**Motorized wooden tower crane kit**

**Who and why**
- For children of 8 and up, and the parents and teachers who buy for them online. They build a working crane, then lift things with it.
- Most returns in this trade come from broken or missing pieces and from models that fall over.

**What it must do**
- Lift 30 g from the table through 60 mm and lower it again, on 3 V from replaceable household cells.
- Move the hook at 15 to 30 mm/s on fresh cells, and keep the load up when the control is released.
- Hold the hook at least 60 mm in front of the base, so that a toy lorry fits.
- Stay upright with 60 g on the hook, and unloaded on a 5° slope in any direction.
- Be worked by hand from half a metre away. The hand control is at most 90 x 40 x 32 mm.

**Size, mass and parcel**
- Built crane: at most 250 x 110 x 230 mm high.
- Everything with cells: at most 250 g.
- Unbuilt kit: fits a box of 240 x 170 x 50 mm inside and survives a 1 m drop.

**Building and mending**
- One small screwdriver; no glue, no soldering.
- Cells are changed without a tool.
- The buyer can exchange any broken piece for a posted spare.

**Rules and money**
- Toy safety: EN 71, EN 62115 and ASTM F963, indoor use.
- 30,000 kits a year.
- A low-priced product: cost weighs heavily in every choice.

**Maker**
- A toy and model firm with moulding, wood routing, printing, laser and die cutting, sewing and packing. Its suppliers do stamping, turning, wire forming, die casting, plating, motors, electronics and fasteners.

# The design

**What the load asks, and what tips the crane**

Thirty grams is only 0.3 N, so lifting is easy. Standing up is the harder task. I put the hook 120 mm ahead of the mast axis and make the base 80 x 60 mm, with its centre 10 mm ahead of the mast. The hook then hangs 70 mm in front of the base's edge. With the base centred on the mast that overhang would be 80 mm and the restoring arm 10 mm shorter. The shift raises the tipping load by about two fifths.

I estimate the crane without its control at 108 g. The motor (30 g) has its centre about 20 mm behind the mast axis and a counterweight box hangs 72 mm behind that axis, so the centre of mass lies some 3 mm behind the mast axis. It tips at 108 x 53 / 70 = 82 g, or about 90 g if the wood is heavier.

This also limits the structure's load: a free crane lifts its tail before the hook pulls more than about 0.9 N. Only the string's own path, or a crane that someone holds, can see more when the winch stalls.

The brief asks for lifting alone, so the jib is fixed. Powered slewing would need a second motor and more buttons.

**Sheet wood without glue**

Solid sticks would need glue or drilled joints. Flat sheet packs flat, and one process makes all of it. I choose 2.5 mm plywood for all 34 wooden pieces, of 26 shapes. Tabs, mostly 10 mm long, press into slots 0.09 mm shorter. Where a joint must not pull apart, the tab has a 1.8 mm slit that takes a 2.3 mm tapping screw, whose 4.4 mm head laps over the slot. In 2 mm sheet that thread would stand out of both faces.

The pieces are laser cut. A router leaves round corners in slots, and a cutting die crushes the edges that have to grip. The slots are as wide as the sheet, so the sheet must be sorted to within 0.05 mm. Tabs get 0.4 mm lead-ins so that small hands can start them.

The mast is four identical panels, 40 mm wide and 141 mm tall, in three X-braced bays, fingered into each other. Beside the openings one rail of each panel is only 2 mm wide. The next panel's 4.5 mm rail backs it once built, but a loose panel can be snapped.

The jib is two plates 30 mm deep and 25 mm apart over their outsides, with spool and pulley between them. An A-shaped peak carries string stays to the jib and the counterweight. At this load the jib doesn't need them; they show how a real crane is held.

**Winch, string and hook**

A bought TT gearmotor (48:1, 100 rpm at 3 V) costs less than any gear train of my own. In the base it would lower the centre of mass, but it is 19 mm thick even when laid flat, against a 15 mm base, and the string would need another pulley at the mast head. I put it beside the jib, with its shaft through the near plate, where the child sees it work.

The shaft is 5.4 mm thick, so an acetal spool with an 8 mm core leaves a 1.3 mm wall. Its string runs at 100 rpm x 27.6 mm = 46 mm/s, too fast on a single fall. Two falls halve that to 23 mm/s. The string pull is (0.30 + 0.04) / 2 = 0.17 N with the hook block, so the spool needs 0.17 x 4.4 = 0.75 mN·m against 12 rated. The speed hardly drops under load.

Stalled, the motor gives 40 mN·m, or 9.1 N in the string. The dead end therefore hangs on an open wooden link over a bar at the nose. I expect an over-run to lift the link off its bar; a prototype must show it. If someone holds the crane while the hook is caught, the hook sees 18 N and, with its curve counted, about 32 MPa at the inside of the bow. That leaves nothing in hand against what thin plywood bears across its weaker grain, so the bow must be made wider than its 3.6 mm. If the crane is held by its base, the rear screws at the mast's foot and head and at the jib's foot also see about 25 N each. All need a pull test.

Both pulleys are the same polypropylene moulding, pressed on 2 mm steel axles that run in 2.25 mm holes in the wood. Soft polyethylene collars keep the jib's axle in, with 1 mm of end play.

**A control without electronics**

Radio needs two boards and more cells. A twin lead does the job, with about 800 mm free below the string that ties it to the jib. A latching rocker would keep winding after the child lets go, so I use two push buttons. Each moves a phosphor-bronze leaf from the minus contact to the plus contact, and each leaf feeds one motor lead. One button winds in and the other pays out. Pressing both puts both leads on plus and doesn't short the cells. At rest both leads lie on minus, which shorts the motor and brakes it.

Two AA cells give the 3 V. The case is three ABS mouldings with 1.5 mm walls; at this volume the moulds pay, and the snaps, ribs and staking pegs come free. The fixed contacts are stamped brass, nickel-plated. The maker assembles and solders the control, lead and motor as one set.

**Building and mending**

The base walls halve together under the base top, and the mast is screwed down from below. The jib, counterweight and deck are joined on the bench, where the deck's underside is free, then set on the mast. The gearmotor follows, because it covers one of the mast-head screws.

Two M3 x 30 bolts clamp the near plate, the gearbox and the cab's inner side: 2.5 + 19 + 2.5 = 24 mm, plus a 2 mm steel strip with two threaded holes. The strip is 5.5 mm wide, to clear the cab's rear wall. A finger holds it against the cab's inner side while the bolts go in through 6 mm holes in the far plate. The spool enters through a 13.5 mm hole there, in which its 13 mm flange runs, and one screw holds it to the shaft. Motor and string can thus be exchanged with jib and mast standing, though the cab and the lead's tie must come off for the motor. The rest of the cab, the peak, the block and the strings come last. One string ties the lead to the near plate behind the motor, through the window and a 2 mm hole beside it.

**Check against the brief**

- Lift: met, at one sixteenth of the rated torque. The hook travels 84 mm in all. With a 120 mm mast it would travel 63 mm, and a load with its loop 20 mm up would rise only about 47 mm. The mast is 21 mm taller than that, which gives 47 + 21 = 68 mm.
- Speed: met on fresh cells, 23 mm/s.
- Load stays up: to be tested. Gear friction must hold it; the shorted motor only slows a fall, and there is no brake.
- Hook ahead of the base: met, 70 mm.
- 60 g without tipping: met by estimate, 82 g.
- 5° slope: met by estimate. Motor and cab hang on one side, so it leans over at about 6.4° that way. This is the price of a visible motor. With a 120 mm mast it would be 7.5°; the taller one lifts the centre of mass from about 120 mm to at most 141 mm, which leaves 7.5 x 120 / 141 = 6.4°.
- Hand control: met, 79 x 34 x 27.5 mm; half a metre away is met on every side. In front of the jib it is tightest: from its tie, 165 mm up, 800 mm of lead covers 783 mm of table. The jib's nose lies 193 mm ahead of the tie and the way round the cab takes some 35 mm, which leaves 783 - 193 - 35 = 555 mm. A lead of 670 mm would reach only about 0.42 m.
- Built size: met, about 222 x 96 x 224 mm.
- Mass: met by estimate, 185 g.
- Box: met on paper. The longest piece is 199 mm; three layers of wood and the control make 35 mm. The drop is to be tested, with the mast rails in mind; if one snaps, the 31 mm openings beside them must become narrower.
- One screwdriver, no glue or solder: met. Lock nuts on the motor's bolts would have to be held with pliers or a 5.5 mm spanner. The steel strip takes their place; with both bolts in it, it can't turn. Whether it stays tight without the nylon of lock nuts must be tested.
- Cells without a tool: met, by a snap cover.
- Spares: met, but a new motor comes with its lead and control.
- Toy standards: missed so far. There is no fuse or limit switch, and a stalled motor draws 1.1 A until the button is released. The control must get a resettable fuse that cuts a lasting stall before the motor is hot enough to burn; stall tests must set its size, its place among the contacts has to be found, and it adds a little cost. Without its tie to the jib the lead would hang on its solder tags at the motor; a pull test must show that the tie doesn't slip. The rest of the standards is to be tested.
- Cost: not costed, so a low price isn't shown. Laser time for the 34 wooden pieces, the moulds and the bought parts must be priced at 30,000 kits a year before release.

The model that follows has neither the fuse nor the wider hook. It can't be released without them.

design.py (build123d, millimetres) builds the pieces and their assembly, and ends with product, the parts list, where each made piece names the folder of its shop programs. Its other words: bodies: what moves as one, the first standing still; joins: how the copies of a body hold; joints: a tree, each at 0 in the pose drawn; stops: copies that meet at the end of a range; couples: gears, screws, belts and cables; followers: pushed along until they touch; cables: drawn only; order: each copy with the way it comes from, and how far; show: about six seconds of the product at work; limbs: a latch, tab or flap that bends as part of its piece; carries: the load of its use; yearly: how many are made in a year; spec: the ratings, loads, sizes and flows of such a product; turn: leaves its place by turning; drives: what moves each axis; tools: tool points with their payload. Part 1 of 2:

FILE: design.py
"""Motorized plywood tower crane kit with its wired two-button handset."""

import functools
import math

from build123d import *


# ---- Plywood joints: tabs are pressed into slots, and a screw in a tab's slit laps over the slotted plate
T = 2.5
TAB = 10
NARROW_TAB = 6
GRIP = 0.09  # a slot is this much shorter than its tab, and as wide as the sheet, which is sorted to within 0.05
LEAD_IN = 0.4  # on the corners of each tab, and at the mouth of each halving slot
MARGIN = 1.5  # from a slot to the plate's edge
INSET = MARGIN + T / 2
SLIT_W, SLIT_DEPTH = 1.8, 5.5
CORNER_R = 1.5
SCORE_W, SCORE_DEPTH = 0.4, 0.3
SCREW_D, SCREW_L = 2.3, 5

# ---- Base
BASE_L, BASE_W, BASE_H = 80, 60, 15
BASE_X = 10  # its centre, ahead of the mast axis
BASE_TAB_PITCH = 40
WALL_H = BASE_H - T

# ---- Mast
MAST_W, BAY, BAYS = 40, 47, 3
MAST_H = BAYS * BAY
BAY_OPENING = (31, 42)
MAST_BRACE = 5
MAST_TAB_X = (TAB - MAST_W) / 2
MAST_TABS = [Rot(0, 0, 90 * k) * Pos(MAST_TAB_X, (T - MAST_W) / 2) for k in range(4)]
DECK_Z = BASE_H + MAST_H
DECK_L, DECK_FAR = 49, 23

# ---- Jib: x from the mast axis, heights from the deck's top
JIB_Z = DECK_Z + T
JIB_W, JIB_H = 25, 30
JIB_Y = (JIB_W - T) / 2
JIB_REAR = -61
CHORD, POST, JIB_BRACE = 5, 5, 6
TRUSS_PITCH = 29
PULLEY_X, PULLEY_Z = 104, 12.5
NOSE_ANGLE, NOSE_R = 40, 3
WINDOW_X, WINDOW = -48.5, (11, 22)
JIB_TAB_X = 10
SPACER_X, SPACER_Z, SPACER_H = PULLEY_X - TRUSS_PITCH, 8, 15
BAR_X, BAR_Z, BAR_L = 127.5, 3, 7
STAY_HOLE, STAY_HOLE_D = (102.5, 27), 3
LEAD_TIE = (-58, 6)  # the hole behind the near plate's window, for the string that holds the lead
SEAT_L = 33

# ---- Peak: heights from the jib's top
PEAK_Z = JIB_Z + JIB_H
PEAK_FOOT, PEAK_TOP, PEAK_H = 40, 4.5, 35
PEAK_GAP, PEAK_GAP_H = 20, 19
PEAK_TAB = 5
PEAK_TAB_X = (PEAK_GAP + PEAK_TAB) / 2
PEAK_EYE_Z, EYE_D = 32, 2
TIE_Z, TIE_H, TIE_EYE_Y = 25, 8, 4

# ---- TT gearmotor, 48:1: x from its output shaft toward the nose, z along that shaft
WINCH_X, WINCH_Z, WINCH_TILT = 4, 15.5, 4
CASE_H, CASE_T, CASE_WALL = 22.5, 19, 1.2
CASE_NOSE, CASE_BACK, NECK_END, NECK_T = 11.25, -26, -37, 17
MOUNT_X, MOUNT_PITCH, MOUNT_D = -20.6, 17.5, 3.2
CASE_SCREW_X, CASE_SCREW_PITCH = -23.2, 11
PEG_D, PEG_H = 4, 2
SHAFT_D, SHAFT_FLATS, SHAFT_END = 5.4, 3.7, 18.5
SHAFT_PILOT, CORE_L = 1.8, 26  # the screw hole in each end of the shaft, and the steel pin between the two
MOTOR_D, MOTOR_T, CAN_L, CAP_L, BOSS_D, BOSS_L = 20, 15, 20, 5, 10, 2  # a 130-size motor
CAN_END = CASE_BACK - CAN_L
CAP_END = CAN_END - CAP_L
TAG_X, TAG_Y, TAG_TIP = CAN_END - 2, 6, -9.5
STRAP_W, STRAP_T, STRAP_HOOK_X = 9.5, 0.6, -30.5
MODULE, BACKLASH, PINION_SHIFT = 0.5, 0.08, 0.35
MOTOR_TEETH, CROWN_TEETH = 8, 24
FIRST_STAGE, LATER_STAGE = (9, 36), (15, 30)
PIN_X = -MODULE * sum(LATER_STAGE) / 2
PIN_D = 2
GEAR_ROOM = CASE_T / 2 - CASE_WALL - 0.1
GEAR_RATIO = CROWN_TEETH / MOTOR_TEETH * FIRST_STAGE[1] / FIRST_STAGE[0] * (LATER_STAGE[1] / LATER_STAGE[0]) ** 2
BOLT_L = 30  # M3 bolts
NUT_STRIP_L, NUT_STRIP_W, NUT_STRIP_T = 23.5, 5.5, 2  # both bolts thread into it
BOLT_ACCESS_D = 6  # the bolts and their driver pass the far jib plate

# ---- Cab: x from the mast axis, heights from the deck's top
CAB_L, CAB_W, CAB_H, CAB_KNEE, CAB_SLOPE = 49, 33, 64.5, 30, 60
CAB_INNER = -JIB_W / 2 - CASE_T
CAB_OUTER = CAB_INNER - CAB_W
ROOF_L, SCREEN_L, SCREEN_ALONG, CAB_FRONT_H = 27, 34, 18.5, 29
CAB_REAR_H = CAB_H - MARGIN - T
CAB_WALLS = {  # the middle of each wall's tab, and the way that the wall runs
    "rear": Pos(INSET - CAB_L / 2, CAB_KNEE) * Rot(0, 0, 90),
    "roof": Pos(MARGIN + (ROOF_L - CAB_L) / 2, CAB_H - INSET),
    "screen": Pos(CAB_L / 2, CAB_KNEE) * Rot(0, 0, 180 - CAB_SLOPE) * Pos(SCREEN_ALONG, INSET),
    "front": Pos(CAB_L / 2 - INSET, CAB_KNEE / 2) * Rot(0, 0, 90),
}

# ---- Counterweight box, about its centre
BOX_L, BOX_W, BOX_H, BOX_Z = 25, 35, 50, 166
BOX_X = JIB_REAR + MARGIN - BOX_L / 2
BOX_END_X = BOX_L / 2 - INSET
BOX_FLOOR_Z = INSET - BOX_H / 2

# ---- Spool, pulleys and string
STRING_D, STAY_NIP = 0.8, 0.6  # the rear stays are squeezed to STAY_NIP under a screw's head
SPOOL_D, SPOOL_FLANGE_D, SPOOL_L, FLANGE_T = 8, 13, 26, 1.5
SPOOL_PLAY, SPOOL_PRESS, SPOOL_WEB = 0.4, 0.04, 1  # each gap beside a flange is narrower than the string
SPOOL_Y = T + SPOOL_PLAY - JIB_W / 2
SPOOL_FLANGES = FLANGE_T, JIB_W - 2 * T - SPOOL_PLAY  # their inner faces
SPOOL_SEAT = SHAFT_END - CASE_T / 2 - T - SPOOL_PLAY
STRING_HOLE_R = SPOOL_D / 2 + 1
PULLEY_D, GROOVE_D, PULLEY_W, HUB_D, HUB_L = 20, 15, 3.6, 5, 9
AXLE_D, AXLE_L, AXLE_CHAMFER, AXLE_HOLE, AXLE_PRESS = 2, 32, 0.3, 2.25, 0.05
COLLAR_D, COLLAR_L, END_PLAY = 5.2, 3, 1
HUB_KNURL, COLLAR_KNURL = 4, 2.4  # lengths of the knurls under a pulley and under a collar
FALL = (GROOVE_D + STRING_D) / 2  # from a pulley's axis to the string
WRAP = (SPOOL_D + STRING_D) / 2

# ---- Hook block, from its axle, and the tip link
BLOCK_GAP = 10
CHEEK = [(7.5, 3.5), (10.5, -3), (10.5, -13), (4.75, -27)]
HOOK_TAB_Z, HOOK_PLATE_H, HOOK_Z = -20, 14, -37
HOOK_R, HOOK_W = 7.5, 3.6  # radius of the bow's middle line
HOOK_BEND_R = 5
LINK_Y, LINK_DROP, RING_D, RING_HOLE = -7, 18, 12.5, 4
LINK_Z = JIB_Z + BAR_Z + T / 2 - math.sqrt((HOOK_R - HOOK_W / 2) ** 2 - (BAR_L / 2) ** 2)
BLOCK_AT = (PULLEY_X + 2 * FALL, LINK_Y / 2, 99.5)  # midway between its two falls
HOIST_UP, HOIST_DOWN = 31, 53  # until the block meets the link's knot, and until the hook reaches the table

# ---- Handset: x from the battery end
HANDSET_AT, HANDSET_TURN = (-106.5, -164, 0), -13
HAND_L, HAND_W, HAND_H, HEAD_H = 79, 34, 18, 23
HAND_R, EDGE_R, WALL, DRAFT = 6, 2.5, 1.5, 1
SEAM_Z, SPLIT_X, RAMP_X = 7.5, 59.5, 56
SCOOP_W, SCOOP_DEPTH, SCOOP_FLANK = 13, 1.8, 40
LATCH_Y, LATCH_W, LATCH_Z = 4.1, 2.4, 3
LATCH_T, LATCH_ROOT, LATCH_SLIT, BARB = 1, 14.5, 1.2, 0.45  # the scoop's floor is the spring of both hooks
TONGUE_W, TONGUE_L = 6, 2.2
RIB, GUIDE_RIB, END_GUIDE_Y, GUIDE_LAND = 1.1, 1.25, 11, 0.6
END_GUIDE, SIDE_GUIDE = (2.4, 3.5, 1.2), (0.8, 1.2, 0.3)  # depth, height and lead-in
BUTTON_X, BUTTON_Y, BUTTON_D, BUTTON_H, BUTTON_TRAVEL = 69, 7.5, 4.8, 4.5, 1.2
BUTTON_PLAY = 0.3  # over a resting button's flange, so that it never holds its leaf off the minus contact
BUTTON_FLANGE_D, FOOT_D, FOOT_R, SLEEVE_D, SLEEVE_L = 6, 2, 0.4, 7.8, 3
CELL_D, CELL_L, CELL_Y, CELL_Z = 14.3, 50.3, 7.25, 9  # IEC R6 (AA) cells
STRIP_T, STRIP_R = 0.4, 0.4
LINK_X, TERMINAL_X = 3.9, 58.6  # the contact faces at the cells' two ends
PLATE_BOTTOM, PLATE_TOP, PLATE_Y = 6, 11.8, 10
ARM_W, ARM_Y, ARM_PEG_X, CONTACT_W = 4.6, 3.3, 61.4, 2
LIP_W, LIP_H, LIP_Y = 2.4, 2.2, 4.4  # a leaf rests against one lip of the minus contact, near its button
FINGER_W, FINGER_END, PLUS_END = 3.2, 0.3, 75.5  # a finger of the plus contact ends under each button's foot
LEAF_T, LEAF_W, LEAF_Z, LEAF_ANGLE = 0.4, 2.4, 15, 17
LEAF_TIP, LEAF_ROOT, LEAF_SCREW, PAD_D = 1.5, 16.4, 18.3, 4.4  # along the leaf from its button
TAIL_NOTCH, TAIL_END, TAIL_SIDES = 20.7, 21.7, (-1.4, 3.2)  # the notch straddles a rib, and the lead is soldered beside it
LEAF_PRELOAD = 1.7  # a free leaf is bent so many degrees past the minus contact
MINUS_Z = LEAF_Z + LIP_H
PLUS_Z = LEAF_Z - LEAF_T - BUTTON_TRAVEL
BUTTON_Z = HEAD_H - SLEEVE_L - BUTTON_PLAY
STAKE, STAKE_HEAD, STAKE_HEAD_H, LINK_PEG_X = (2.4, 1.4), (3.6, 2.6), 0.6, 7.5
COIL_D, COIL_WIRE, COIL_FREE = 4.8, 0.45, 7
COIL_L = TERMINAL_X - LINK_X - CELL_L
TOWER_Z, TOWER_FLOOR, CASE_SCREW_L = 12.5, 1.5, 6
TOWERS = [(BUTTON_X - 4.2 * side, 11.1 * side) for side in (1, -1)]
LEAVES = [Pos(BUTTON_X, BUTTON_Y * side) * Rot(0, 0, -90 * side - LEAF_ANGLE) for side in (1, -1)]
CORE_D, CORE_SQUEEZE = 1.1, 0.25  # each core of the twin lead, and how far the case pinches it
KNOT_X = HAND_L - WALL - 3.5  # the middle of the knot in the lead
CASE_PLAY = 0.1  # between mouldings


def sin(degrees):
    return math.sin(math.radians(degrees))


def cos(degrees):
    return math.cos(math.radians(degrees))


def tan(degrees):
    return math.tan(math.radians(degrees))


def outline(*points):
    """A polygon through the points, whichever way round they are given."""
    turn = sum(a[0] * b[1] - b[0] * a[1] for a, b in zip(points, points[1:] + points[:1]))
    return Polygon(*(points if turn > 0 else points[::-1]), align=None, mode=Mode.PRIVATE)


def slots(*places, length=TAB):
    """Cuts a slot for a tab at each place, along its x."""
    with Locations(*places):
        Rectangle(length - GRIP, T, mode=Mode.SUBTRACT)


def halving_slot(place):
    """Cuts a slot half way through a base wall, from its flared mouth at place toward -y."""
    half = (T - GRIP) / 2
    right = (half + LEAD_IN, 0), (half, -LEAD_IN), (half, -WALL_H / 2)
    add(place * outline(*right, *((-x, y) for x, y in right[::-1])), mode=Mode.SUBTRACT)


def tabs(*places, length=TAB, slit=False):
    """Adds a tab at each place on an edge, pointing along its y; a slit in it takes a screw's point."""
    right = (length / 2, 0), (length / 2, T - LEAD_IN), (length / 2 - LEAD_IN, T)
    tab = outline(*right, *((-x, y) for x, y in right[::-1]))
    with Locations(*places):
        add(tab)
        if slit:
            with Locations((0, T)):
                Rectangle(SLIT_W, SLIT_DEPTH, align=(Align.CENTER, Align.MAX), mode=Mode.SUBTRACT)


def at(x, y, angle=0):
    return Pos(x, y) * Rot(0, 0, angle)


def both_edges(width, y=0):
    """Places for a tab on the right and on the left edge of a plate."""
    return at(width / 2, y, -90), at(-width / 2, y, 90)


def truss_bay(width, height, brace, *angles):
    """The openings of one bay: a rectangle less its diagonal braces."""
    with BuildSketch(mode=Mode.PRIVATE) as bay:
        Rectangle(width, height)
        for angle in angles:
            Rectangle(width + height, brace, rotation=angle, mode=Mode.SUBTRACT)
    return bay.sketch


def plywood(sketch):
    with BuildPart() as plate:
        extrude(sketch, T)
    return plate.part


# ======== Base and mast
def make_base_top():
    with BuildSketch() as s:
        RectangleRounded(BASE_L, BASE_W, CORNER_R)
        slots(*GridLocations(BASE_TAB_PITCH, BASE_W - 2 * INSET, 2, 2))
        slots(*(Pos(-BASE_X, 0) * place for place in MAST_TABS))
    return plywood(s.sketch)


def make_base_side():
    with BuildSketch() as s:
        Rectangle(BASE_L, WALL_H, align=(Align.CENTER, Align.MIN))
        tabs(at(-BASE_TAB_PITCH / 2, WALL_H), at(BASE_TAB_PITCH / 2, WALL_H), slit=True)
        for side in (-1, 1):  # open at the top
            halving_slot(at(side * (BASE_L / 2 - INSET), WALL_H))
    return plywood(s.sketch)


def make_base_end():
    with BuildSketch() as s:
        Rectangle(BASE_W, WALL_H, align=(Align.CENTER, Align.MIN))
        for side in (-1, 1):  # open at the bottom
            halving_slot(at(side * (BASE_W / 2 - INSET), 0, 180))
    return plywood(s.sketch)


def make_mast_panel():
    """One of four alike: its fingers go into the notches of the next."""
    angle = math.degrees(math.atan2(BAY_OPENING[1], BAY_OPENING[0]))
    openings = truss_bay(*BAY_OPENING, MAST_BRACE, angle, -angle)
    with BuildSketch() as s:
        with Locations((-T / 2, MAST_H / 2)):
            Rectangle(MAST_W - T, MAST_H)
        with Locations((0, MAST_H / 2)), GridLocations(0, BAY, 1, BAYS):
            add(openings, mode=Mode.SUBTRACT)
        tabs(*(at(MAST_W / 2 - T, k * BAY, -90) for k in range(1, BAYS)))
        with Locations(*((-MAST_W / 2, k * BAY) for k in range(1, BAYS))):
            Rectangle(2 * T, TAB - GRIP, mode=Mode.SUBTRACT)
        tabs(at(MAST_TAB_X, MAST_H), at(MAST_TAB_X, 0, 180), slit=True)
    return plywood(s.sketch)


def make_deck():
    near = CAB_OUTER - MARGIN
    with BuildSketch() as s:
        with Locations((0, (near + DECK_FAR) / 2)):
            RectangleRounded(DECK_L, DECK_FAR - near, CORNER_R)
        slots(*MAST_TABS)
        slots(*GridLocations(2 * JIB_TAB_X, 2 * JIB_Y, 2, 2))
    return plywood(s.sketch)


# ======== Jib and peak
def jib_side(bays):
    """What the two jib plates share. bays: those that are open, counted back from the pulley."""
    opening = (TRUSS_PITCH - POST, JIB_H - 2 * CHORD)
    angle = math.degrees(math.atan2(opening[1], opening[0])) + 2
    rising, falling = truss_bay(*opening, JIB_BRACE, angle), truss_bay(*opening, JIB_BRACE, -angle)
    nose_x, nose_h = PULLEY_X + POST / 2, 16.5
    with BuildSketch(mode=Mode.PRIVATE) as s:
        add(outline((JIB_REAR, 0), (PULLEY_X + 1 + JIB_H / tan(NOSE_ANGLE), 0), (PULLEY_X + 1, JIB_H), (JIB_REAR, JIB_H)))
        fillet(s.vertices().sort_by(Axis.X)[-2:], NOSE_R)
        for k in bays:
            with Locations((PULLEY_X - (k + 0.5) * TRUSS_PITCH, JIB_H / 2)):
                add(falling if k % 2 else rising, mode=Mode.SUBTRACT)
        add(outline((nose_x, CHORD), (nose_x + nose_h / tan(angle) - 1, CHORD), (nose_x, CHORD + nose_h)), mode=Mode.SUBTRACT)
        with Locations((WINDOW_X, JIB_H / 2)):
            Rectangle(*WINDOW, mode=Mode.SUBTRACT)
        with Locations((0, JIB_H)):
            Rectangle(SEAT_L, 2 * T, mode=Mode.SUBTRACT)  # notch for the peak seat
        tabs(at(0, JIB_H - T), at(-JIB_TAB_X, 0, 180), at(JIB_TAB_X, 0, 180), at(JIB_REAR, JIB_H / 2, 90), slit=True)
        slots(at(SPACER_X, SPACER_Z, 90))
        slots(at(BAR_X, BAR_Z), length=NARROW_TAB)
        with Locations((PULLEY_X, PULLEY_Z)):
            Circle(AXLE_HOLE / 2, mode=Mode.SUBTRACT)
        with Locations(STAY_HOLE):
            Circle(STAY_HOLE_D / 2, mode=Mode.SUBTRACT)
    return s.sketch


def gearmotor_holes(peg):
    """Holes for the TT gearmotor's shaft and two M3 bolts, and for its peg"""
    with Locations(at(WINCH_X, WINCH_Z, WINCH_TILT)):
        Circle(SHAFT_D / 2 + 0.5, mode=Mode.SUBTRACT)
        with Locations((MOUNT_X, MOUNT_PITCH / 2), (MOUNT_X, -MOUNT_PITCH / 2)):
            Circle(MOUNT_D / 2, mode=Mode.SUBTRACT)
        if peg:
            with Locations((PIN_X, 0)):
                Circle(PEG_D / 2 + 0.1, mode=Mode.SUBTRACT)


def make_near_jib_plate():
    side = jib_side(bays=(0, 1, 2))
    with BuildSketch() as s:
        add(side)
        gearmotor_holes(peg=True)
        with Locations(LEAD_TIE):
            Circle(EYE_D / 2, mode=Mode.SUBTRACT)
    return plywood(s.sketch)


def make_far_jib_plate():
    side = jib_side(bays=(0, 1, 2, 4))
    with BuildSketch() as s:
        add(side)
        with Locations((WINCH_X + MOUNT_X, JIB_H / 2)):
            Rectangle(BOLT_ACCESS_D + 3 * T, JIB_H - 2 * CHORD)  # a post round the holes for the bolts
        with Locations(at(WINCH_X, WINCH_Z, WINCH_TILT)):
            Circle(SPOOL_FLANGE_D / 2 + 0.25, mode=Mode.SUBTRACT)  # the spool goes in here, and its far flange runs here
            with Locations((MOUNT_X, MOUNT_PITCH / 2), (MOUNT_X, -MOUNT_PITCH / 2)):
                Circle(BOLT_ACCESS_D / 2, mode=Mode.SUBTRACT)
    return plywood(s.sketch)


def make_jib_spacer():
    with BuildSketch() as s:
        Rectangle(JIB_W - 2 * T, SPACER_H)
        tabs(*both_edges(JIB_W - 2 * T), slit=True)
    return plywood(s.sketch)


def make_nose_bar():
    with BuildSketch() as s:
        Rectangle(JIB_W - 2 * T, BAR_L)
        tabs(*both_edges(JIB_W - 2 * T), length=NARROW_TAB, slit=True)
    return plywood(s.sketch)


def make_peak_seat():
    with BuildSketch() as s:
        Rectangle(SEAT_L, JIB_W + 2 * MARGIN)
        slots(at(0, JIB_Y), at(0, -JIB_Y))
        slots(*GridLocations(2 * PEAK_TAB_X, 2 * JIB_Y, 2, 2), length=PEAK_TAB)
    return plywood(s.sketch)


def make_peak_frame():
    with BuildSketch() as s:
        add(outline((-PEAK_FOOT / 2, 0), (PEAK_FOOT / 2, 0), (PEAK_TOP / 2, PEAK_H), (-PEAK_TOP / 2, PEAK_H)))
        fillet(s.vertices().group_by(Axis.Y)[-1], CORNER_R)
        add(outline((-PEAK_GAP / 2, 0), (PEAK_GAP / 2, 0), (0, PEAK_GAP_H)), mode=Mode.SUBTRACT)
        tabs(at(-PEAK_TAB_X, 0, 180), at(PEAK_TAB_X, 0, 180), length=PEAK_TAB)
        slots(at(0, TIE_Z, 90), length=NARROW_TAB)
        with Locations((0, PEAK_EYE_Z)):
            Circle(EYE_D / 2, mode=Mode.SUBTRACT)  # for a rear stay
    return plywood(s.sketch)


def make_peak_tie():
    with BuildSketch() as s:
        Rectangle(JIB_W - 2 * T, TIE_H)
        tabs(*both_edges(JIB_W - 2 * T), length=NARROW_TAB, slit=True)
        with GridLocations(2 * TIE_EYE_Y, 0, 2, 1):
            Circle(EYE_D / 2, mode=Mode.SUBTRACT)  # for the front stays
    return plywood(s.sketch)


# ======== Cab
def cab_side():
    with BuildSketch(mode=Mode.PRIVATE) as s:
        roof_end = CAB_L / 2 - (CAB_H - CAB_KNEE) / tan(CAB_SLOPE)
        add(outline((-CAB_L / 2, 0), (CAB_L / 2, 0), (CAB_L / 2, CAB_KNEE), (roof_end, CAB_H), (-CAB_L / 2, CAB_H)))
        fillet(s.vertices().filter_by(lambda v: v.Y > 0), CORNER_R)
        slots(*CAB_WALLS.values())
    return s.sketch


def cab_window(shrink=0.0):
    """The corners of the scored window, which runs just inside the walls."""
    inset, sill = MARGIN + T + SCORE_W + shrink, CAB_KNEE + shrink
    front = CAB_L / 2 - inset / sin(CAB_SLOPE)
    top = CAB_H - inset
    return (inset - CAB_L / 2, sill), *((front - (z - CAB_KNEE) / tan(CAB_SLOPE), z) for z in (sill, top)), (inset - CAB_L / 2, top)


def make_cab_outer_side():
    side = cab_side()
    with BuildPart() as p:
        extrude(side, T)
        with BuildSketch(Plane.XY.offset(T)):
            add(outline(*cab_window(-SCORE_W / 2)))
            add(outline(*cab_window(SCORE_W / 2)), mode=Mode.SUBTRACT)
        extrude(amount=-SCORE_DEPTH, mode=Mode.SUBTRACT)
    return p.part


def make_cab_inner_side():
    """The cab stands on the deck and is held by the gearmotor's two bolts, so both come off sideways"""
    side = cab_side()
    with BuildSketch() as s:
        add(side)
        gearmotor_holes(peg=False)
    return plywood(s.sketch)


def cab_wall(length, tab_at, slit=False):
    """A wall between the cab's sides, about the middle of its tabs, which lie tab_at from its lower end."""
    with BuildSketch() as s:
        with Locations((0, length / 2 - tab_at)):
            Rectangle(CAB_W - 2 * T, length)
        tabs(*both_edges(CAB_W - 2 * T), slit=slit)
    return plywood(s.sketch)


def make_cab_rear():
    return cab_wall(CAB_REAR_H, CAB_KNEE)


def make_cab_roof():
    return cab_wall(ROOF_L, ROOF_L / 2)


def make_cab_screen():
    return cab_wall(SCREEN_L, SCREEN_L / 2)


def make_cab_front():
    return cab_wall(CAB_FRONT_H, CAB_KNEE / 2, slit=True)


# ======== Counterweight
def make_weight_side():
    with BuildSketch() as s:
        RectangleRounded(BOX_L, BOX_H, CORNER_R)
        slots(at(-BOX_END_X, 0, 90), at(BOX_END_X, 0, 90), at(0, BOX_FLOOR_Z))
    return plywood(s.sketch)


def make_weight_rear():
    with BuildSketch() as s:
        Rectangle(BOX_W - 2 * T, BOX_H)
        tabs(*both_edges(BOX_W - 2 * T))
        slots(at(0, BOX_FLOOR_Z))
    return plywood(s.sketch)


def make_weight_front():
    with BuildSketch() as s:
        with Locations((0, -T / 2)):
            Rectangle(BOX_W - 2 * T, BOX_H - T)
        tabs(*both_edges(BOX_W - 2 * T))
        tabs(at(0, BOX_H / 2 - T), slit=True)
        slots(at(0, BOX_FLOOR_Z), *(at(y, JIB_Z + JIB_H / 2 - BOX_Z, 90) for y in (-JIB_Y, JIB_Y)))
    return plywood(s.sketch)


def make_weight_floor():
    with BuildSketch() as s:
        Rectangle(2 * BOX_END_X - T, BOX_W - 2 * T)
        tabs(*both_edges(2 * BOX_END_X - T), slit=True)
        tabs(at(0, BOX_W / 2 - T), at(0, T - BOX_W / 2, 180))
    return plywood(s.sketch)


def make_weight_lid():
    with BuildSketch() as s:
        with Locations((BOX_L / 2, 0)):
            Rectangle(BOX_L - MARGIN - T, BOX_W - 2 * T, align=(Align.MAX, Align.CENTER))
        slots(at(BOX_END_X, 0, 90))
    return plywood(s.sketch)


# ======== Hook block and tip link
def hook_bow(shank_end):
    """A hook about the centre of its bow, open toward -x, with its shank running up to shank_end."""
    lean = math.degrees(math.acos(HOOK_BEND_R / (HOOK_R + HOOK_BEND_R))) - 20
    run = (HOOK_R * cos(lean) - HOOK_BEND_R * (1 - cos(lean))) / sin(lean)
    leave = Vector(HOOK_R * cos(lean), HOOK_R * sin(lean))
    bend = leave + Vector(-sin(lean), cos(lean)) * run
    neck = Vector(0, bend.Y + HOOK_BEND_R * sin(lean))
    with BuildSketch(mode=Mode.PRIVATE) as s:
        with BuildLine():
            CenterArc((0, 0), HOOK_R, 180, 180 + lean)
            Line(leave, bend)
            TangentArc(bend, neck, tangent=bend - leave)
            Line(neck, (0, shank_end))
            offset(amount=HOOK_W / 2, side=Side.BOTH)
        make_face()
    return s.sketch


def make_block_cheek():
    with BuildSketch() as s:
        add(outline(*CHEEK, *((-x, y) for x, y in CHEEK[::-1])))
        fillet(s.vertices(), 1)
        slots(at(0, HOOK_TAB_Z, 90))
        Circle(AXLE_HOLE / 2, mode=Mode.SUBTRACT)
    return plywood(s.sketch)


def make_hook():
    """The hook and the plate that spaces the cheeks are one piece."""
    bow = hook_bow(HOOK_TAB_Z - HOOK_Z)
    with BuildSketch() as s:
        add(bow)
        with Locations((0, HOOK_TAB_Z - HOOK_Z)):
            Rectangle(BLOCK_GAP, HOOK_PLATE_H)
        tabs(*both_edges(BLOCK_GAP, HOOK_TAB_Z - HOOK_Z), slit=True)
    return plywood(s.sketch)


def make_tip_link():
    bow = hook_bow(LINK_DROP)
    with BuildSketch() as s:
        add(bow)
        with Locations((0, LINK_DROP)):
            Circle(RING_D / 2)
            Circle(RING_HOLE / 2, mode=Mode.SUBTRACT)
    return plywood(s.sketch)


# ======== Spool, pulleys, axles and collars
def turned(*points):
    """A solid of revolution about z from its half section (r, z)."""
    with BuildPart(mode=Mode.PRIVATE) as p:
        with BuildSketch(Plane.XZ):
            add(outline(*points))
        revolve(axis=Axis.Z)
    return p.part


def flatted(d, flats):
    """A round section with two flats, which face along y."""
    with BuildSketch(mode=Mode.PRIVATE) as s:
        Circle(d / 2)
        Rectangle(d, flats, mode=Mode.INTERSECT)
    return s.sketch


def string_hole():
    """Through the spool's far flange: the string is knotted outside the jib"""
    high = SPOOL_FLANGES[1]
    return Pos(0, STRING_HOLE_R) * turned((0, high), (0.55, high), (0.6, high + FLANGE_T), (0, high + FLANGE_T))


def make_spool():
    """Driven by the flats of the TT gearmotor's shaft and screwed to its end; it is drawn out by its hub for a new string"""
    r, rim, (low, high), cone = SPOOL_D / 2, SPOOL_FLANGE_D / 2, SPOOL_FLANGES, 0.2
    body = turned((0, 0), (rim - 0.3, 0), (rim, 0.3), (rim, low - cone), (r, low), (r, high), (rim, high + cone), (rim, high + FLANGE_T),
                  (r, high + FLANGE_T), (r - 0.08, SPOOL_L - 0.3), (r - 0.38, SPOOL_L), (0, SPOOL_L))
    seat, hole, floor = flatted(SHAFT_D - SPOOL_PRESS, SHAFT_FLATS - SPOOL_PRESS), string_hole(), SPOOL_SEAT + SPOOL_WEB
    well = turned((0, SPOOL_SEAT), (SCREW_D / 2 + 0.1, SPOOL_SEAT), (SCREW_D / 2 + 0.1, floor), (2.5, floor), (2.7, SPOOL_L), (0, SPOOL_L))
    with BuildPart() as p:
        add(body)
        extrude(seat, SPOOL_SEAT, mode=Mode.SUBTRACT)
        chamfer(p.faces().sort_by(Axis.Z)[0].inner_wires()[0].edges(), 0.3)
        add(well, mode=Mode.SUBTRACT)
        add(hole, mode=Mode.SUBTRACT)
    return p.part


def make_pulley():
    bore, hub, root, rim, side = (AXLE_D - AXLE_PRESS) / 2, HUB_D / 2, GROOVE_D / 2, PULLEY_D / 2, PULLEY_W / 2
    web, land = 0.9, 0.8
    half = [(bore, HUB_L / 2 - 0.3), (bore + 0.3, HUB_L / 2), (hub - 0.1, HUB_L / 2), (hub, web), (root - 1.6, web),
            (root - 1, side), (rim, side), (rim, side - land), (root, STRING_D / 2 + 0.05)]
    body = turned(*half, *((r, -z) for r, z in half[::-1]))
    with BuildPart() as p:
        add(body)
    return p.part


def make_block_axle():
    with BuildPart() as p:
        Cylinder(AXLE_D / 2, AXLE_L)
        chamfer(p.edges().filter_by(GeomType.CIRCLE), AXLE_CHAMFER)
    return p.part


def make_jib_axle():
    """The same pin, knurled also under its two collars"""
    return make_block_axle()


def make_collar():
    with BuildPart() as p:
        Cylinder(COLLAR_D / 2, COLLAR_L)
        Hole((AXLE_D - AXLE_PRESS) / 2)
        chamfer(p.edges().filter_by(GeomType.CIRCLE), 0.3)
    return p.part


# ======== Screws and nuts
def pan_screw(d, length, head_d, head_h, point):
    with BuildPart() as p:
        with BuildSketch(Plane.XZ):
            with BuildLine():
                Polyline((head_d / 2, 0.45 * head_h), (head_d / 2, 0), (d / 2, 0), (d / 2, point - length),
                         (max(d / 2 - point / 2, 0.2), -length), (0, -length), (0, head_h), (0.25 * head_d, head_h))
                TangentArc((0.25 * head_d, head_h), (head_d / 2, 0.45 * head_h), tangent=(1, -0.2))
            make_face()
        revolve(axis=Axis.Z)
        for plane in (Plane.XZ, Plane.YZ):  # cross recess
            with BuildSketch(plane):
                add(outline((-0.3 * head_d, head_h), (-0.1 * head_d, 0.3 * head_h), (0.1 * head_d, 0.3 * head_h), (0.3 * head_d, head_h)))
            extrude(amount=0.07 * head_d, both=True, mode=Mode.SUBTRACT)
    return p.part


def make_tab_screw():
    return pan_screw(SCREW_D, SCREW_L, 4.4, 1.9, 1.84)


def make_handset_screw():
    return pan_screw(2, CASE_SCREW_L, 3.8, 1.66, 1.6)


def make_motor_bolt():
    return pan_screw(3, BOLT_L, 5.6, 2.4, 0.36)


def make_nut_strip():
    """Takes both motor bolts, so it can't turn and needs no spanner"""
    with BuildPart() as p:
        with BuildSketch():
            RectangleRounded(NUT_STRIP_W, NUT_STRIP_L, 1)
            with GridLocations(0, MOUNT_PITCH, 1, 2):
                Circle(1.5, mode=Mode.SUBTRACT)  # tapped M3, drawn at the thread's full width
        extrude(amount=NUT_STRIP_T)
    return p.part


# ======== The bought TT gearmotor, each part in the gearmotor's own frame
def across(x):
    """The plane square to the motor's shaft at x; its sketch runs along the gearmotor's y and z."""
    return Plane.YZ.offset(x)


def rod(d, x0, x1, mode=Mode.ADD):
    """A cylinder on the motor's axis."""
    with Locations(((x0 + x1) / 2, 0, 0)):
        Cylinder(d / 2, abs(x1 - x0), rotation=(0, 90, 0), mode=mode)


def post(d, z0, z1, *places, mode=Mode.ADD):
    """Cylinders along z."""
    with Locations(*((x, y, (z0 + z1) / 2) for x, y in places or [(0, 0)])):
        Cylinder(d / 2, abs(z1 - z0), mode=mode)


def block(x0, x1, y0, y1, z0, z1, mode=Mode.ADD):
    with Locations(((x0 + x1) / 2, (y0 + y1) / 2, (z0 + z1) / 2)):
        Box(abs(x1 - x0), abs(y1 - y0), abs(z1 - z0), mode=mode)


def gearbox_half(side):
    neck, cradle = flatted(CASE_H - 0.1, NECK_T), flatted(MOTOR_D + 0.1, MOTOR_T + 0.1)
    mounts = [(MOUNT_X, y) for y in (-MOUNT_PITCH / 2, MOUNT_PITCH / 2)]
    screws = [(CASE_SCREW_X, y) for y in (-CASE_SCREW_PITCH / 2, CASE_SCREW_PITCH / 2)]
    face, floor = side * CASE_T / 2, side * (CASE_T / 2 - CASE_WALL)
    with BuildPart() as p:
        with BuildSketch() as plan:
            with Locations(((CASE_NOSE + CASE_BACK) / 2, 0)):
                Rectangle(CASE_NOSE - CASE_BACK, CASE_H)
            fillet(plan.vertices().group_by(Axis.X)[-1], 4.5)
        extrude(amount=face)
        with BuildSketch():
            add(plan.sketch)
            offset(amount=-CASE_WALL)
        extrude(amount=floor, mode=Mode.SUBTRACT)
        extrude(across(CASE_BACK) * neck, NECK_END - CASE_BACK)
        extrude(across(CASE_BACK) * cradle, NECK_END - CASE_BACK, mode=Mode.SUBTRACT)
        split(bisect_by=Plane.XY, keep=Keep.TOP if side > 0 else Keep.BOTTOM)
        block(CASE_NOSE, CASE_NOSE + 5, -2.5, 2.5, 0, side * 1.25)  # nose tab
        post(2.6, -2, 2, (CASE_NOSE + 2.7, 0), mode=Mode.SUBTRACT)
        block(STRAP_HOOK_X, STRAP_HOOK_X + 2.5, -2.8, 2.8, side * NECK_T / 2, face - side * 0.1)  # hook for the strap
        post(4.6, 0, floor, *mounts)
        post(4.4, 0, floor, *screws)
        if side > 0:
            post(PEG_D, face, face + PEG_H, (PIN_X, 0))
        post(MOUNT_D, 0, face, *mounts, mode=Mode.SUBTRACT)
        post(2 if side > 0 else 2.1, 0, floor if side > 0 else face, *screws, mode=Mode.SUBTRACT)
        if side < 0:
            post(3.5, face, face + 2, *screws, mode=Mode.SUBTRACT)
        post(SHAFT_D + 0.15, 0, face, mode=Mode.SUBTRACT)
        post(PIN_D, 0, floor + side * 0.7, (PIN_X, 0), mode=Mode.SUBTRACT)
        rod(6.1, CASE_BACK, CASE_BACK + 2, Mode.SUBTRACT)
    return p.part


def make_gearbox_base():
    return gearbox_half(1)


def make_gearbox_cover():
    return gearbox_half(-1)


def make_gearbox_screw():
    return pan_screw(2, 13, 3.3, 1.5, 0.8)


def make_motor_can():
    outside, inside = flatted(MOTOR_D, MOTOR_T), flatted(MOTOR_D - 1.2, MOTOR_T - 1.2)
    with BuildPart() as p:
        extrude(across(CAN_END) * outside, CAN_L)
        extrude(across(CAN_END) * inside, CAN_L - 0.6, mode=Mode.SUBTRACT)
        rod(6, CASE_BACK, CASE_BACK + 1.6)  # front bush
        rod(PIN_D + 0.06, CAN_END, 0, Mode.SUBTRACT)
    return p.part


def make_motor_magnet():
    with BuildPart() as p:
        with BuildSketch(across(CASE_BACK - 15)):
            Circle(MOTOR_D / 2 - 0.6)
            Circle(6.6, mode=Mode.SUBTRACT)
            with Locations((MOTOR_D / 2 + 3, 0)):
                Rectangle(MOTOR_D, 11.5, mode=Mode.INTERSECT)
        extrude(amount=12)
    return p.part


def make_motor_cap():
    outside, inside = flatted(MOTOR_D, MOTOR_T), flatted(MOTOR_D - 2.4, MOTOR_T - 2.4)
    with BuildPart() as p:
        extrude(across(CAP_END) * outside, CAP_L)
        fillet(p.faces().sort_by(Axis.X)[0].edges(), 0.8)
        extrude(across(CAP_END + 1.2) * inside, CAP_L, mode=Mode.SUBTRACT)
        rod(BOSS_D, CAP_END - BOSS_L, CAP_END)
        rod(PIN_D + 0.06, CAP_END - BOSS_L, CAN_END, Mode.SUBTRACT)  # rear bush
        for y in (-TAG_Y, TAG_Y):
            block(TAG_X - 1, TAG_X + 1, y - 0.15, y + 0.15, -MOTOR_T / 2, -5, Mode.SUBTRACT)
    return p.part


def make_motor_brush():
    """A solder tag whose leaf runs in to the commutator."""
    with BuildPart() as p:
        with BuildSketch(across(TAG_X - 1)):
            spine = [(TAG_Y, TAG_TIP), (TAG_Y, -4.5), (2.2, -1.5), (2.2, 2)]
            add(outline(*((y + 0.15, z) for y, z in spine), *((y - 0.15, z) for y, z in spine[::-1])))
        extrude(amount=2)
    return p.part


def make_motor_rotor():
    """Shaft, three wound poles and commutator"""
    with BuildPart() as p:
        with BuildSketch(across(CASE_BACK - 13)):
            Circle(6.3)
            Circle(5.3, mode=Mode.SUBTRACT)
            with PolarLocations(6, 3, 60):
                Rectangle(3, 2, mode=Mode.SUBTRACT)
            with PolarLocations(2.8, 3):
                Rectangle(5.6, 2)
        extrude(amount=8)
        with BuildSketch(across(CASE_BACK - 15)):
            with PolarLocations(3, 3):
                RectangleRounded(3, 5.2, 1)
        extrude(amount=12)
        rod(4, TAG_X - 1.5, TAG_X + 3)
        rod(PIN_D, CAP_END - BOSS_L, CASE_BACK + 9.5)
        rod(3.5, CASE_BACK - 3, CASE_BACK - 0.7)
    return p.part


def make_motor_strap():
    """The clear strap that pulls the motor into the gearbox's neck."""
    end, reach = CAP_END - STRAP_T, NECK_T / 2 + STRAP_T
    with BuildPart() as p:
        with BuildSketch(Plane.XZ):
            with Locations((end, 0)):
                RectangleRounded(2 * -end, 2 * reach, 1.5 + STRAP_T, align=(Align.MIN, Align.CENTER))
            with Locations((CAP_END, 0)):
                RectangleRounded(2 * -end, NECK_T, 1.5, align=(Align.MIN, Align.CENTER), mode=Mode.SUBTRACT)
        extrude(amount=STRAP_W / 2, both=True)
        block(CASE_BACK - 0.3, -2 * end, -CASE_H, CASE_H, -CASE_T, CASE_T, Mode.SUBTRACT)
        block(STRAP_HOOK_X - 0.1, STRAP_HOOK_X + 2.5, -2.9, 2.9, -CASE_T, CASE_T, Mode.SUBTRACT)
        rod(BOSS_D + 3.5, CAP_END - 1.5, CAP_END)
        rod(BOSS_D + 0.1, CAP_END - BOSS_L, CAP_END, Mode.SUBTRACT)
    return p.part


def spur(teeth, shift=0.0, turn=0.0):
    """An involute gear's section, 20 degrees, with a tooth at the angle turn."""
    pitch = MODULE * teeth / 2
    base, root, tip = pitch * cos(20), pitch - (1.25 - shift) * MODULE, pitch + (0.95 + shift) * MODULE
    involute = lambda r: math.tan(a := math.acos(min(base / r, 1))) - a
    thick = MODULE * (math.pi / 2 + 2 * shift * tan(20)) - BACKLASH
    half = lambda r: math.degrees(thick / 2 / pitch + involute(pitch) - involute(r))
    start = max(base, root + 0.05)
    flank = [root, start, (start + tip) / 2, tip]
    up, down, following = ([(r * cos(turn + step + way * half(r)), r * sin(turn + step + way * half(r))) for r in flank]
                           for step, way in ((0, -1), (0, 1), (360 / teeth, -1)))
    with BuildLine(mode=Mode.PRIVATE) as tooth:
        Line(*up[:2])
        ThreePointArc(*up[1:])
        Line(up[3], down[3])
        ThreePointArc(*down[:0:-1])
        Polyline(down[1], down[0], following[0])
    return Face(Wire([edge.rotate(Axis.Z, 360 * k / teeth) for k in range(teeth) for edge in tooth.edges()]))


def make_motor_pinion():
    teeth = spur(MOTOR_TEETH, PINION_SHIFT, 90 / MOTOR_TEETH * 2)
    with BuildPart() as p:
        extrude(across(CASE_BACK + 5) * teeth, 4.5)
        rod(PIN_D, CASE_BACK, 0, Mode.SUBTRACT)
    return p.part


def make_crown_gear():
    """Takes the drive round the corner, and carries the first spur pinion"""
    pinion, radius = spur(FIRST_STAGE[0], PINION_SHIFT), MODULE * CROWN_TEETH / 2
    pitch_z = -MODULE * (MOTOR_TEETH / 2 + PINION_SHIFT)
    root, tip = pitch_z - 1.25 * MODULE, pitch_z + 0.9 * MODULE
    with BuildPart(mode=Mode.PRIVATE) as tooth:
        with BuildSketch(across(radius - 0.2)):
            add(outline((-0.52, root), (0.52, root), (0.12, tip), (-0.12, tip)))
        extrude(amount=1)
    with BuildPart() as p:
        post(2 * radius + 2, root - 1.4, root)
        post(4.5, -GEAR_ROOM, root)
        with PolarLocations(0, CROWN_TEETH):
            add(tooth.part)
        extrude(Plane.XY.offset(root) * pinion, 2.8 - root)
        post(PIN_D + 0.08, -CASE_T, CASE_T, mode=Mode.SUBTRACT)
    return p.part


def compound_gear(wheel, pinion, bottom, middle, top):
    with BuildPart() as p:
        extrude(Plane.XY.offset(bottom) * wheel, middle - bottom)
        extrude(Plane.XY.offset(middle) * pinion, top - middle)
        post(PIN_D + 0.08, -CASE_T, CASE_T, mode=Mode.SUBTRACT)
    return p.part


def make_second_gear():
    return compound_gear(spur(FIRST_STAGE[1], -PINION_SHIFT, 180 / FIRST_STAGE[1]), spur(LATER_STAGE[0]), -1.2, 1.3, 5.3)


def make_third_gear():
    return compound_gear(spur(LATER_STAGE[1]), spur(LATER_STAGE[0]), 2.9, 4.9, GEAR_ROOM)


def shaft_end(side):
    """One end of the output shaft: round in the case, flatted outside it."""
    with BuildPart(mode=Mode.PRIVATE) as p:
        post(SHAFT_D, side * GEAR_ROOM, side * SHAFT_END)
        for way in (1, -1):
            block(-SHAFT_D, SHAFT_D, way * SHAFT_FLATS / 2, way * SHAFT_D, side * (CASE_T / 2 + 1), side * SHAFT_END, Mode.SUBTRACT)
        chamfer(p.faces().sort_by(Axis.Z)[-(side > 0)].edges(), 0.3)
        post(SHAFT_PILOT, side * CORE_L / 2, side * SHAFT_END, mode=Mode.SUBTRACT)
    return p.part


def make_output_gear():
    teeth, end = spur(LATER_STAGE[1], 0, 180 / LATER_STAGE[1]), shaft_end(1)
    with BuildPart() as p:
        extrude(Plane.XY.offset(5.4) * teeth, GEAR_ROOM - 5.4)
        add(end)
        post(PIN_D, 0, CORE_L / 2, mode=Mode.SUBTRACT)
    return p.part


def make_output_stub():
    end = shaft_end(-1)
    with BuildPart() as p:
        post(SHAFT_D, -GEAR_ROOM, -1.3)
        post(7, -GEAR_ROOM, 1 - GEAR_ROOM)
        add(end)
        post(PIN_D, -CORE_L / 2, 0, mode=Mode.SUBTRACT)
    return p.part


def make_output_core():
    with BuildPart() as p:
        Cylinder(PIN_D / 2, CORE_L)
    return p.part


def make_gear_pin():
    with BuildPart() as p:
        Cylinder(PIN_D / 2, CASE_T - 2 * CASE_WALL + 1.4)
    return p.part


# ======== Handset
def drafted(sketch, z0, z1, draft=DRAFT):
    """A sketch drawn at z0 that narrows on its way to z1."""
    with BuildPart(mode=Mode.PRIVATE) as p:
        extrude(Plane.XY.offset(z0) * sketch, abs(z1 - z0), dir=(0, 0, z1 - z0), taper=draft)
    return p.part


def patch(x0, x1, y0, y1):
    return outline((x0, y0), (x1, y0), (x1, y1), (x0, y1))


def handset_plan(inset, scooped=False):
    """scooped: with the recess in which a thumb presses the latch and pushes the battery cover off."""
    flare = SCOOP_W / 2 + SCOOP_DEPTH / tan(SCOOP_FLANK)
    with BuildSketch(mode=Mode.PRIVATE) as s:
        with Locations((HAND_L / 2, 0)):
            RectangleRounded(HAND_L, HAND_W, HAND_R)
        if scooped:
            add(outline((0, -flare), (SCOOP_DEPTH, -SCOOP_W / 2), (SCOOP_DEPTH, SCOOP_W / 2), (0, flare)), mode=Mode.SUBTRACT)
            fillet(s.vertices().filter_by(lambda v: abs(v.Y) < flare + 0.01), EDGE_R + 0.5)
        if inset:
            offset(amount=-inset, mode=Mode.REPLACE)
    return s.sketch


@functools.cache
def shell_form(inset=0):
    """The upper shell as a solid, or the room in it."""
    low, high, shift = HAND_H - inset, HEAD_H - inset, inset * tan(22.5)
    plan, seam = handset_plan(inset, scooped=True), Plane.XY.offset(SEAM_Z)
    with BuildPart(mode=Mode.PRIVATE) as walls:
        extrude(seam * plan, HEAD_H + 1 - SEAM_Z)
        draft(walls.faces().sort_by(Axis.Z)[1:-1], seam, DRAFT)
    with BuildPart(mode=Mode.PRIVATE) as p:
        with BuildSketch(Plane.XZ) as side:
            add(outline((-1, 0), (HAND_L + 1, 0), (HAND_L + 1, high), (RAMP_X + shift + high - low, high), (RAMP_X + shift, low), (-1, low)))
            foot, crest = side.vertices().sort_by(Axis.X)[2:4]
            fillet(foot, 3 + inset)
            fillet(side.vertices().sort_by_distance(crest)[0], 3.5 - inset)
        extrude(amount=HAND_W, both=True)
        add(walls.part, mode=Mode.INTERSECT)
        rim = [e for e in p.edges() if e.bounding_box().min.Z > low - 0.01 and not (abs(e.center().Y) < 1 and 10 < e.center().X < BUTTON_X)]
        fillet(rim, EDGE_R - inset)
    return p.part


@functools.cache
def tray_form(inset=0):
    """Both lower covers as one solid, or the room in them."""
    walls = drafted(handset_plan(inset), SEAM_Z, inset)
    with BuildPart(mode=Mode.PRIVATE) as p:
        add(walls)
        fillet(p.faces().sort_by(Axis.Z)[0].edges(), EDGE_R - inset)
    return p.part


def latch_width(y):
    return drafted(patch(-1, 5, y - LATCH_W / 2, y + LATCH_W / 2), SEAM_Z, 0)


def latch(y):
    """A hook that snaps under the battery cover's rear wall, with a ramp each way"""
    face, barb, tip, width = SCOOP_DEPTH, WALL - BARB, 0.5, latch_width(y)
    with BuildPart(mode=Mode.PRIVATE) as p:
        with BuildSketch(Plane.XZ):
            add(outline((face, SEAM_Z), (face - 0.05, LATCH_Z + 0.05), (barb, LATCH_Z - 0.35), (barb, LATCH_Z - 0.65),
                        (face - 0.05, tip), (face + LATCH_T - 0.2, tip), (face + LATCH_T, SEAM_Z)))
        extrude(amount=HAND_W, both=True)
        add(width, mode=Mode.INTERSECT)
    return p.part


def latch_relief():
    """Thins the scoop's floor and slits it at both sides: the hooks spring over 12 mm, at 0.6% of strain"""
    inner, back = LATCH_Y + LATCH_W / 2, SCOOP_DEPTH + LATCH_T
    right = (back, inner), (0.8, inner), (0.8, inner + LATCH_SLIT), (5, inner + LATCH_SLIT)
    return drafted(outline(*right, *((x, -y) for x, y in right[::-1])), SEAM_Z, LATCH_ROOT, 0.7)


def contact_seats():
    """Where each contact is staked into the shell: its place and its seat's height."""
    return [(at(LINK_PEG_X, 0), HAND_H - WALL), (at(ARM_PEG_X, ARM_Y, 90), MINUS_Z), (at(BUTTON_X, 0, 90), MINUS_Z),
            (at(ARM_PEG_X, -ARM_Y, 90), PLUS_Z)]


def lead_notch():
    """The hole that pinches the lead between shell and end cover; the lead's knot bears on the wall behind it."""
    with BuildPart(mode=Mode.PRIVATE) as p:
        with BuildSketch(across(HAND_L - 3)):
            with Locations((0, SEAM_Z)):
                SlotOverall(2 * (CORE_D + CORE_SQUEEZE), CORE_D - CORE_SQUEEZE)
        extrude(amount=4)
    return p.part


def make_handset_shell(staked=True):
    """staked: with the pegs melted over the contacts; otherwise as it leaves the mould."""
    head_roof, back = HEAD_H - WALL, TERMINAL_X + STRIP_T
    form, room = shell_form(), shell_form(WALL)
    inside = [Pos(BUTTON_X, side * BUTTON_Y, HEAD_H) * turned((0, -SLEEVE_L), (SLEEVE_D / 2 - 0.05, -SLEEVE_L), (SLEEVE_D / 2, 0), (0, 0)) for side in (1, -1)]
    for side in (1, -1):  # ribs behind the contact plates at both ends of the cells
        inside.append(drafted(patch(back + 0.1, back + 0.1 + RIB, side * (ARM_Y + ARM_W / 2 + 0.3), side * HAND_W / 2), SEAM_Z, HEAD_H, -0.5))
        inside.append(drafted(patch(WALL, LINK_X - STRIP_T - CASE_PLAY, side * SCOOP_W / 2, side * (CELL_Y + RIB / 2)), SEAM_Z, HAND_H, -0.5))
    for place, z in contact_seats()[1:]:  # crossed ribs above each peg but the link's
        inside += [drafted(place * patch(-a, a, -b, b), z, HEAD_H, -0.5) for a, b in ((2.2, 0.75), (0.45, 1.3))]
    inside.append(drafted(patch(PLUS_END - RIB, HAND_L, -RIB / 2, RIB / 2), PLUS_Z, HEAD_H, -0.5))
    for leaf in LEAVES:  # a rib ties each leaf's boss to the wall, and its step in the leaf's notch keeps the leaf from turning
        inside.append(drafted(leaf * patch(LEAF_SCREW, TAIL_END + 4, -RIB / 2, RIB / 2), LEAF_Z, HEAD_H, -0.5))
        inside.append(drafted(leaf * patch(TAIL_NOTCH + CASE_PLAY, TAIL_END + 4, -RIB / 2, RIB / 2), LEAF_Z, LEAF_Z - 1, 3))
    screwed = [(Pos(x, y), TOWER_Z) for x, y in TOWERS] + [(leaf * Pos(LEAF_SCREW, 0), LEAF_Z) for leaf in LEAVES]
    inside += [place * turned((0, z), (2, z), (2.1, HEAD_H), (0, HEAD_H)) for place, z in screwed]
    cradles = [drafted(patch(x - RIB / 2, x + RIB / 2, -HAND_W / 2, HAND_W / 2), CELL_Z + 3.5, HAND_H, -DRAFT) for x in (18, 44)]
    pilots = [place * turned((0, z), (0.85, z), (0.75, head_roof), (0, head_roof)) for place, z in screwed]
    hooks, relief, notch = [latch(y) for y in (-LATCH_Y, LATCH_Y)], latch_relief(), lead_notch()
    r, foot = BUTTON_D / 2 + 0.12, HEAD_H - SLEEVE_L
    bore = turned((0, foot), (r + 0.2, foot), (r, foot + 0.2), (r, HEAD_H - 0.4), (r + 0.4, HEAD_H), (0, HEAD_H))
    with BuildPart(mode=Mode.PRIVATE) as ribs:
        add(cradles)
        with Locations((HAND_L / 2, -CELL_Y, CELL_Z), (HAND_L / 2, CELL_Y, CELL_Z)):
            Cylinder(CELL_Y + CASE_PLAY, HAND_L, rotation=(0, 90, 0), mode=Mode.SUBTRACT)
        add(inside)
    with BuildPart(mode=Mode.PRIVATE) as hollow:
        add(room)
        add(ribs.part, mode=Mode.SUBTRACT)
    with BuildPart() as p:
        add(form)
        add([hollow.part, notch], mode=Mode.SUBTRACT)
        add(relief, mode=Mode.SUBTRACT)
        add(hooks)
        with Locations((BUTTON_X, BUTTON_Y), (BUTTON_X, -BUTTON_Y)):
            add(bore, mode=Mode.SUBTRACT)
        add(pilots, mode=Mode.SUBTRACT)
        for place, z in contact_seats():
            peg, head = place * oblong(*STAKE), place * oblong(*STAKE_HEAD)
            extrude(Plane.XY.offset(z) * peg, -STRIP_T)
            extrude(Plane.XY.offset(z - STRIP_T) * (head if staked else peg), -STAKE_HEAD_H * (1 if staked else head.area / peg.area))
    return p.part


def oblong(length, width):
    with BuildSketch(mode=Mode.PRIVATE) as s:
        SlotOverall(length, width)
    return s.sketch

def guide(place, depth, height, lead_in):
    """A lug that enters the shell; its face, toward the -x of place, is a ramp over a short land"""
    with BuildPart(mode=Mode.PRIVATE) as p:
        for z, face in ((0, 0), (GUIDE_LAND, GUIDE_LAND * tan(DRAFT)), (height, lead_in)):
            half = RIB / 2 - z * tan(DRAFT)
            with BuildSketch(Plane.XY.offset(SEAM_Z + z)):
                add(place * patch(face, depth - z * tan(DRAFT), -half, half))
        loft(ruled=True)
    return p.part


def cover_blank(rear):
    """The rear or the front length of the lower tray, with the ribs that locate it in the shell."""
    form, room, inner = tray_form(), tray_form(WALL), HAND_W / 2 - WALL
    x0, x1 = (-5, SPLIT_X - 0.1) if rear else (SPLIT_X + 0.1, HAND_L + 5)
    length = drafted(patch(x0, x1, -HAND_W, HAND_W), 0, SEAM_Z, 0.5)
    guides = []
    for x in (12, 31, 50) if rear else (BUTTON_X,):
        for side in (1, -1):
            guides.append(drafted(patch(x - GUIDE_RIB / 2, x + GUIDE_RIB / 2, side * (2 * CELL_Y + CASE_PLAY / 2), side * (inner + 0.5)), 1, SEAM_Z, 0.5))
            guides.append(guide(at(x, side * (inner - CASE_PLAY), -90 * side), *SIDE_GUIDE))
    for y in (-END_GUIDE_Y, END_GUIDE_Y) if rear else ():  # they draw the cover forward against the hooks and keep it there
        guides.append(drafted(patch(WALL - 0.5, WALL + 2 * CASE_PLAY + END_GUIDE[0], y - GUIDE_RIB / 2, y + GUIDE_RIB / 2), 1, SEAM_Z, 0.5))
        guides.append(guide(at(WALL + CASE_PLAY, y), *END_GUIDE))
    with BuildPart(mode=Mode.PRIVATE) as p:
        add(form)
        add(room, mode=Mode.SUBTRACT)
        add(length, mode=Mode.INTERSECT)
        add(guides)
    return p.part


def latch_window(y):
    return drafted(patch(-1, SCOOP_DEPTH + LATCH_T + 0.9, y - LATCH_W / 2 - 0.3, y + LATCH_W / 2 + 0.3), 0, LATCH_Z)


def make_battery_cover():
    tray, windows = cover_blank(rear=True), [latch_window(y) for y in (-LATCH_Y, LATCH_Y)]
    with BuildPart() as p:
        add(tray)
        add(windows, mode=Mode.SUBTRACT)
        with BuildSketch(Plane.XZ):  # the tongue that hooks over the end cover's floor
            add(outline((SPLIT_X - 3, WALL - 0.5), (SPLIT_X - 0.2, WALL - 0.5), (SPLIT_X - 0.2, WALL + CASE_PLAY),
                        (SPLIT_X + TONGUE_L, WALL + CASE_PLAY), (SPLIT_X + TONGUE_L, WALL + RIB), (SPLIT_X - 2, WALL + RIB)))
        extrude(amount=TONGUE_W / 2, both=True)
    return p.part


def screw_well():
    """The counterbore and hole for one screw of the end cover."""
    return turned((0, 0), (2.2, 0), (2.05, TOWER_Z - TOWER_FLOOR), (1.1, TOWER_Z - TOWER_FLOOR), (1.1, TOWER_Z), (0, TOWER_Z))


def anvil(leaf):
    """A T-shaped post under a finger of the plus contact, which takes the thumb's force"""
    ribs = patch(FINGER_END, FINGER_END + RIB, -LEAF_W / 2, LEAF_W / 2), patch(FINGER_END + RIB / 2, FINGER_END + 3, -RIB / 2, RIB / 2)
    return [drafted(leaf * rib, PLUS_Z - STRIP_T, 1, -0.5) for rib in ribs]


def make_end_cover():
    tray, well, notch = cover_blank(rear=False), screw_well(), lead_notch()
    tower = turned((0, 1), (3.3, 1), (3.15, TOWER_Z), (0, TOWER_Z))
    anvils = [rib for leaf in LEAVES for rib in anvil(leaf)]
    with BuildPart() as p:
        add([tray, *anvils])
        with Locations(*TOWERS):
            add(tower)
            add(well, mode=Mode.SUBTRACT)
        add(notch, mode=Mode.SUBTRACT)
    return p.part


def make_button():
    """z = 0 is the top of its flange, under its sleeve; its small foot presses the leaf in line with the guide."""
    r, top, foot = BUTTON_D / 2, HEAD_H + BUTTON_H - BUTTON_Z, LEAF_Z - BUTTON_Z
    body = turned((0, top), (r - 0.3, top), (r - 0.03, SLEEVE_L + BUTTON_PLAY + BUTTON_TRAVEL), (r, 0), (BUTTON_FLANGE_D / 2, 0),
                  (BUTTON_FLANGE_D / 2, -1), (FOOT_D / 2 + 0.5, -1), (FOOT_D / 2, foot), (0, foot))
    with BuildPart() as p:
        add(body)
        fillet(p.faces().sort_by(Axis.Z)[-1].edges(), 0.7)
        fillet(p.faces().sort_by(Axis.Z)[0].edges(), FOOT_R)
    return p.part


def make_contact_leaf():
    """A tapered changeover leaf: it rests on the minus contact, and its button pushes it onto the plus contact"""
    tip, pad, notch, heel = LEAF_W / 2, PAD_D / 2, (RIB + CASE_PLAY) / 2, LEAF_SCREW + 1
    with BuildPart() as p:
        with BuildSketch() as s:
            add(outline((-LEAF_TIP, -tip), (0, -tip), (LEAF_ROOT - 1, -pad), (heel, -pad), (TAIL_END, TAIL_SIDES[0]),
                        (TAIL_END, TAIL_SIDES[1]), (heel + 1, TAIL_SIDES[1]), (heel, pad), (LEAF_ROOT - 1, pad), (0, tip), (-LEAF_TIP, tip)))
            add(patch(TAIL_NOTCH, TAIL_END, -notch, notch), mode=Mode.SUBTRACT)
            fillet(s.vertices().filter_by(lambda v: v.X < -1 or v.X > heel + 0.5), 0.2)
            with Locations((LEAF_SCREW, 0)):
                Circle(1.05, mode=Mode.SUBTRACT)
        extrude(amount=-LEAF_T)
    return p.part


def bent_contact(plate, arm, x, top, y0, y1):
    """A strip bent square: plate (y, z) stands with its back at x + STRIP_T, arm (x, y) lies under top, and the bend runs from y0 to y1."""
    outer = STRIP_R + STRIP_T
    with BuildPart() as p:
        extrude(across(x) * plate, STRIP_T)
        extrude(Plane.XY.offset(top) * arm, -STRIP_T)
        with BuildSketch(Plane.XZ.offset(-max(y0, y1))):
            with Locations((x + outer, top - outer)):
                Circle(outer)
                Circle(STRIP_R, mode=Mode.SUBTRACT)
                Rectangle(outer, outer, align=(Align.MAX, Align.MIN), mode=Mode.INTERSECT)
        extrude(amount=abs(y1 - y0))
    return p.part


def lip_edges(side):
    """From where to where along x a lip of the minus contact runs: it meets its own leaf and stays clear of the other."""
    return BUTTON_X + side * 0.2, BUTTON_X + side * (0.2 - LIP_W)
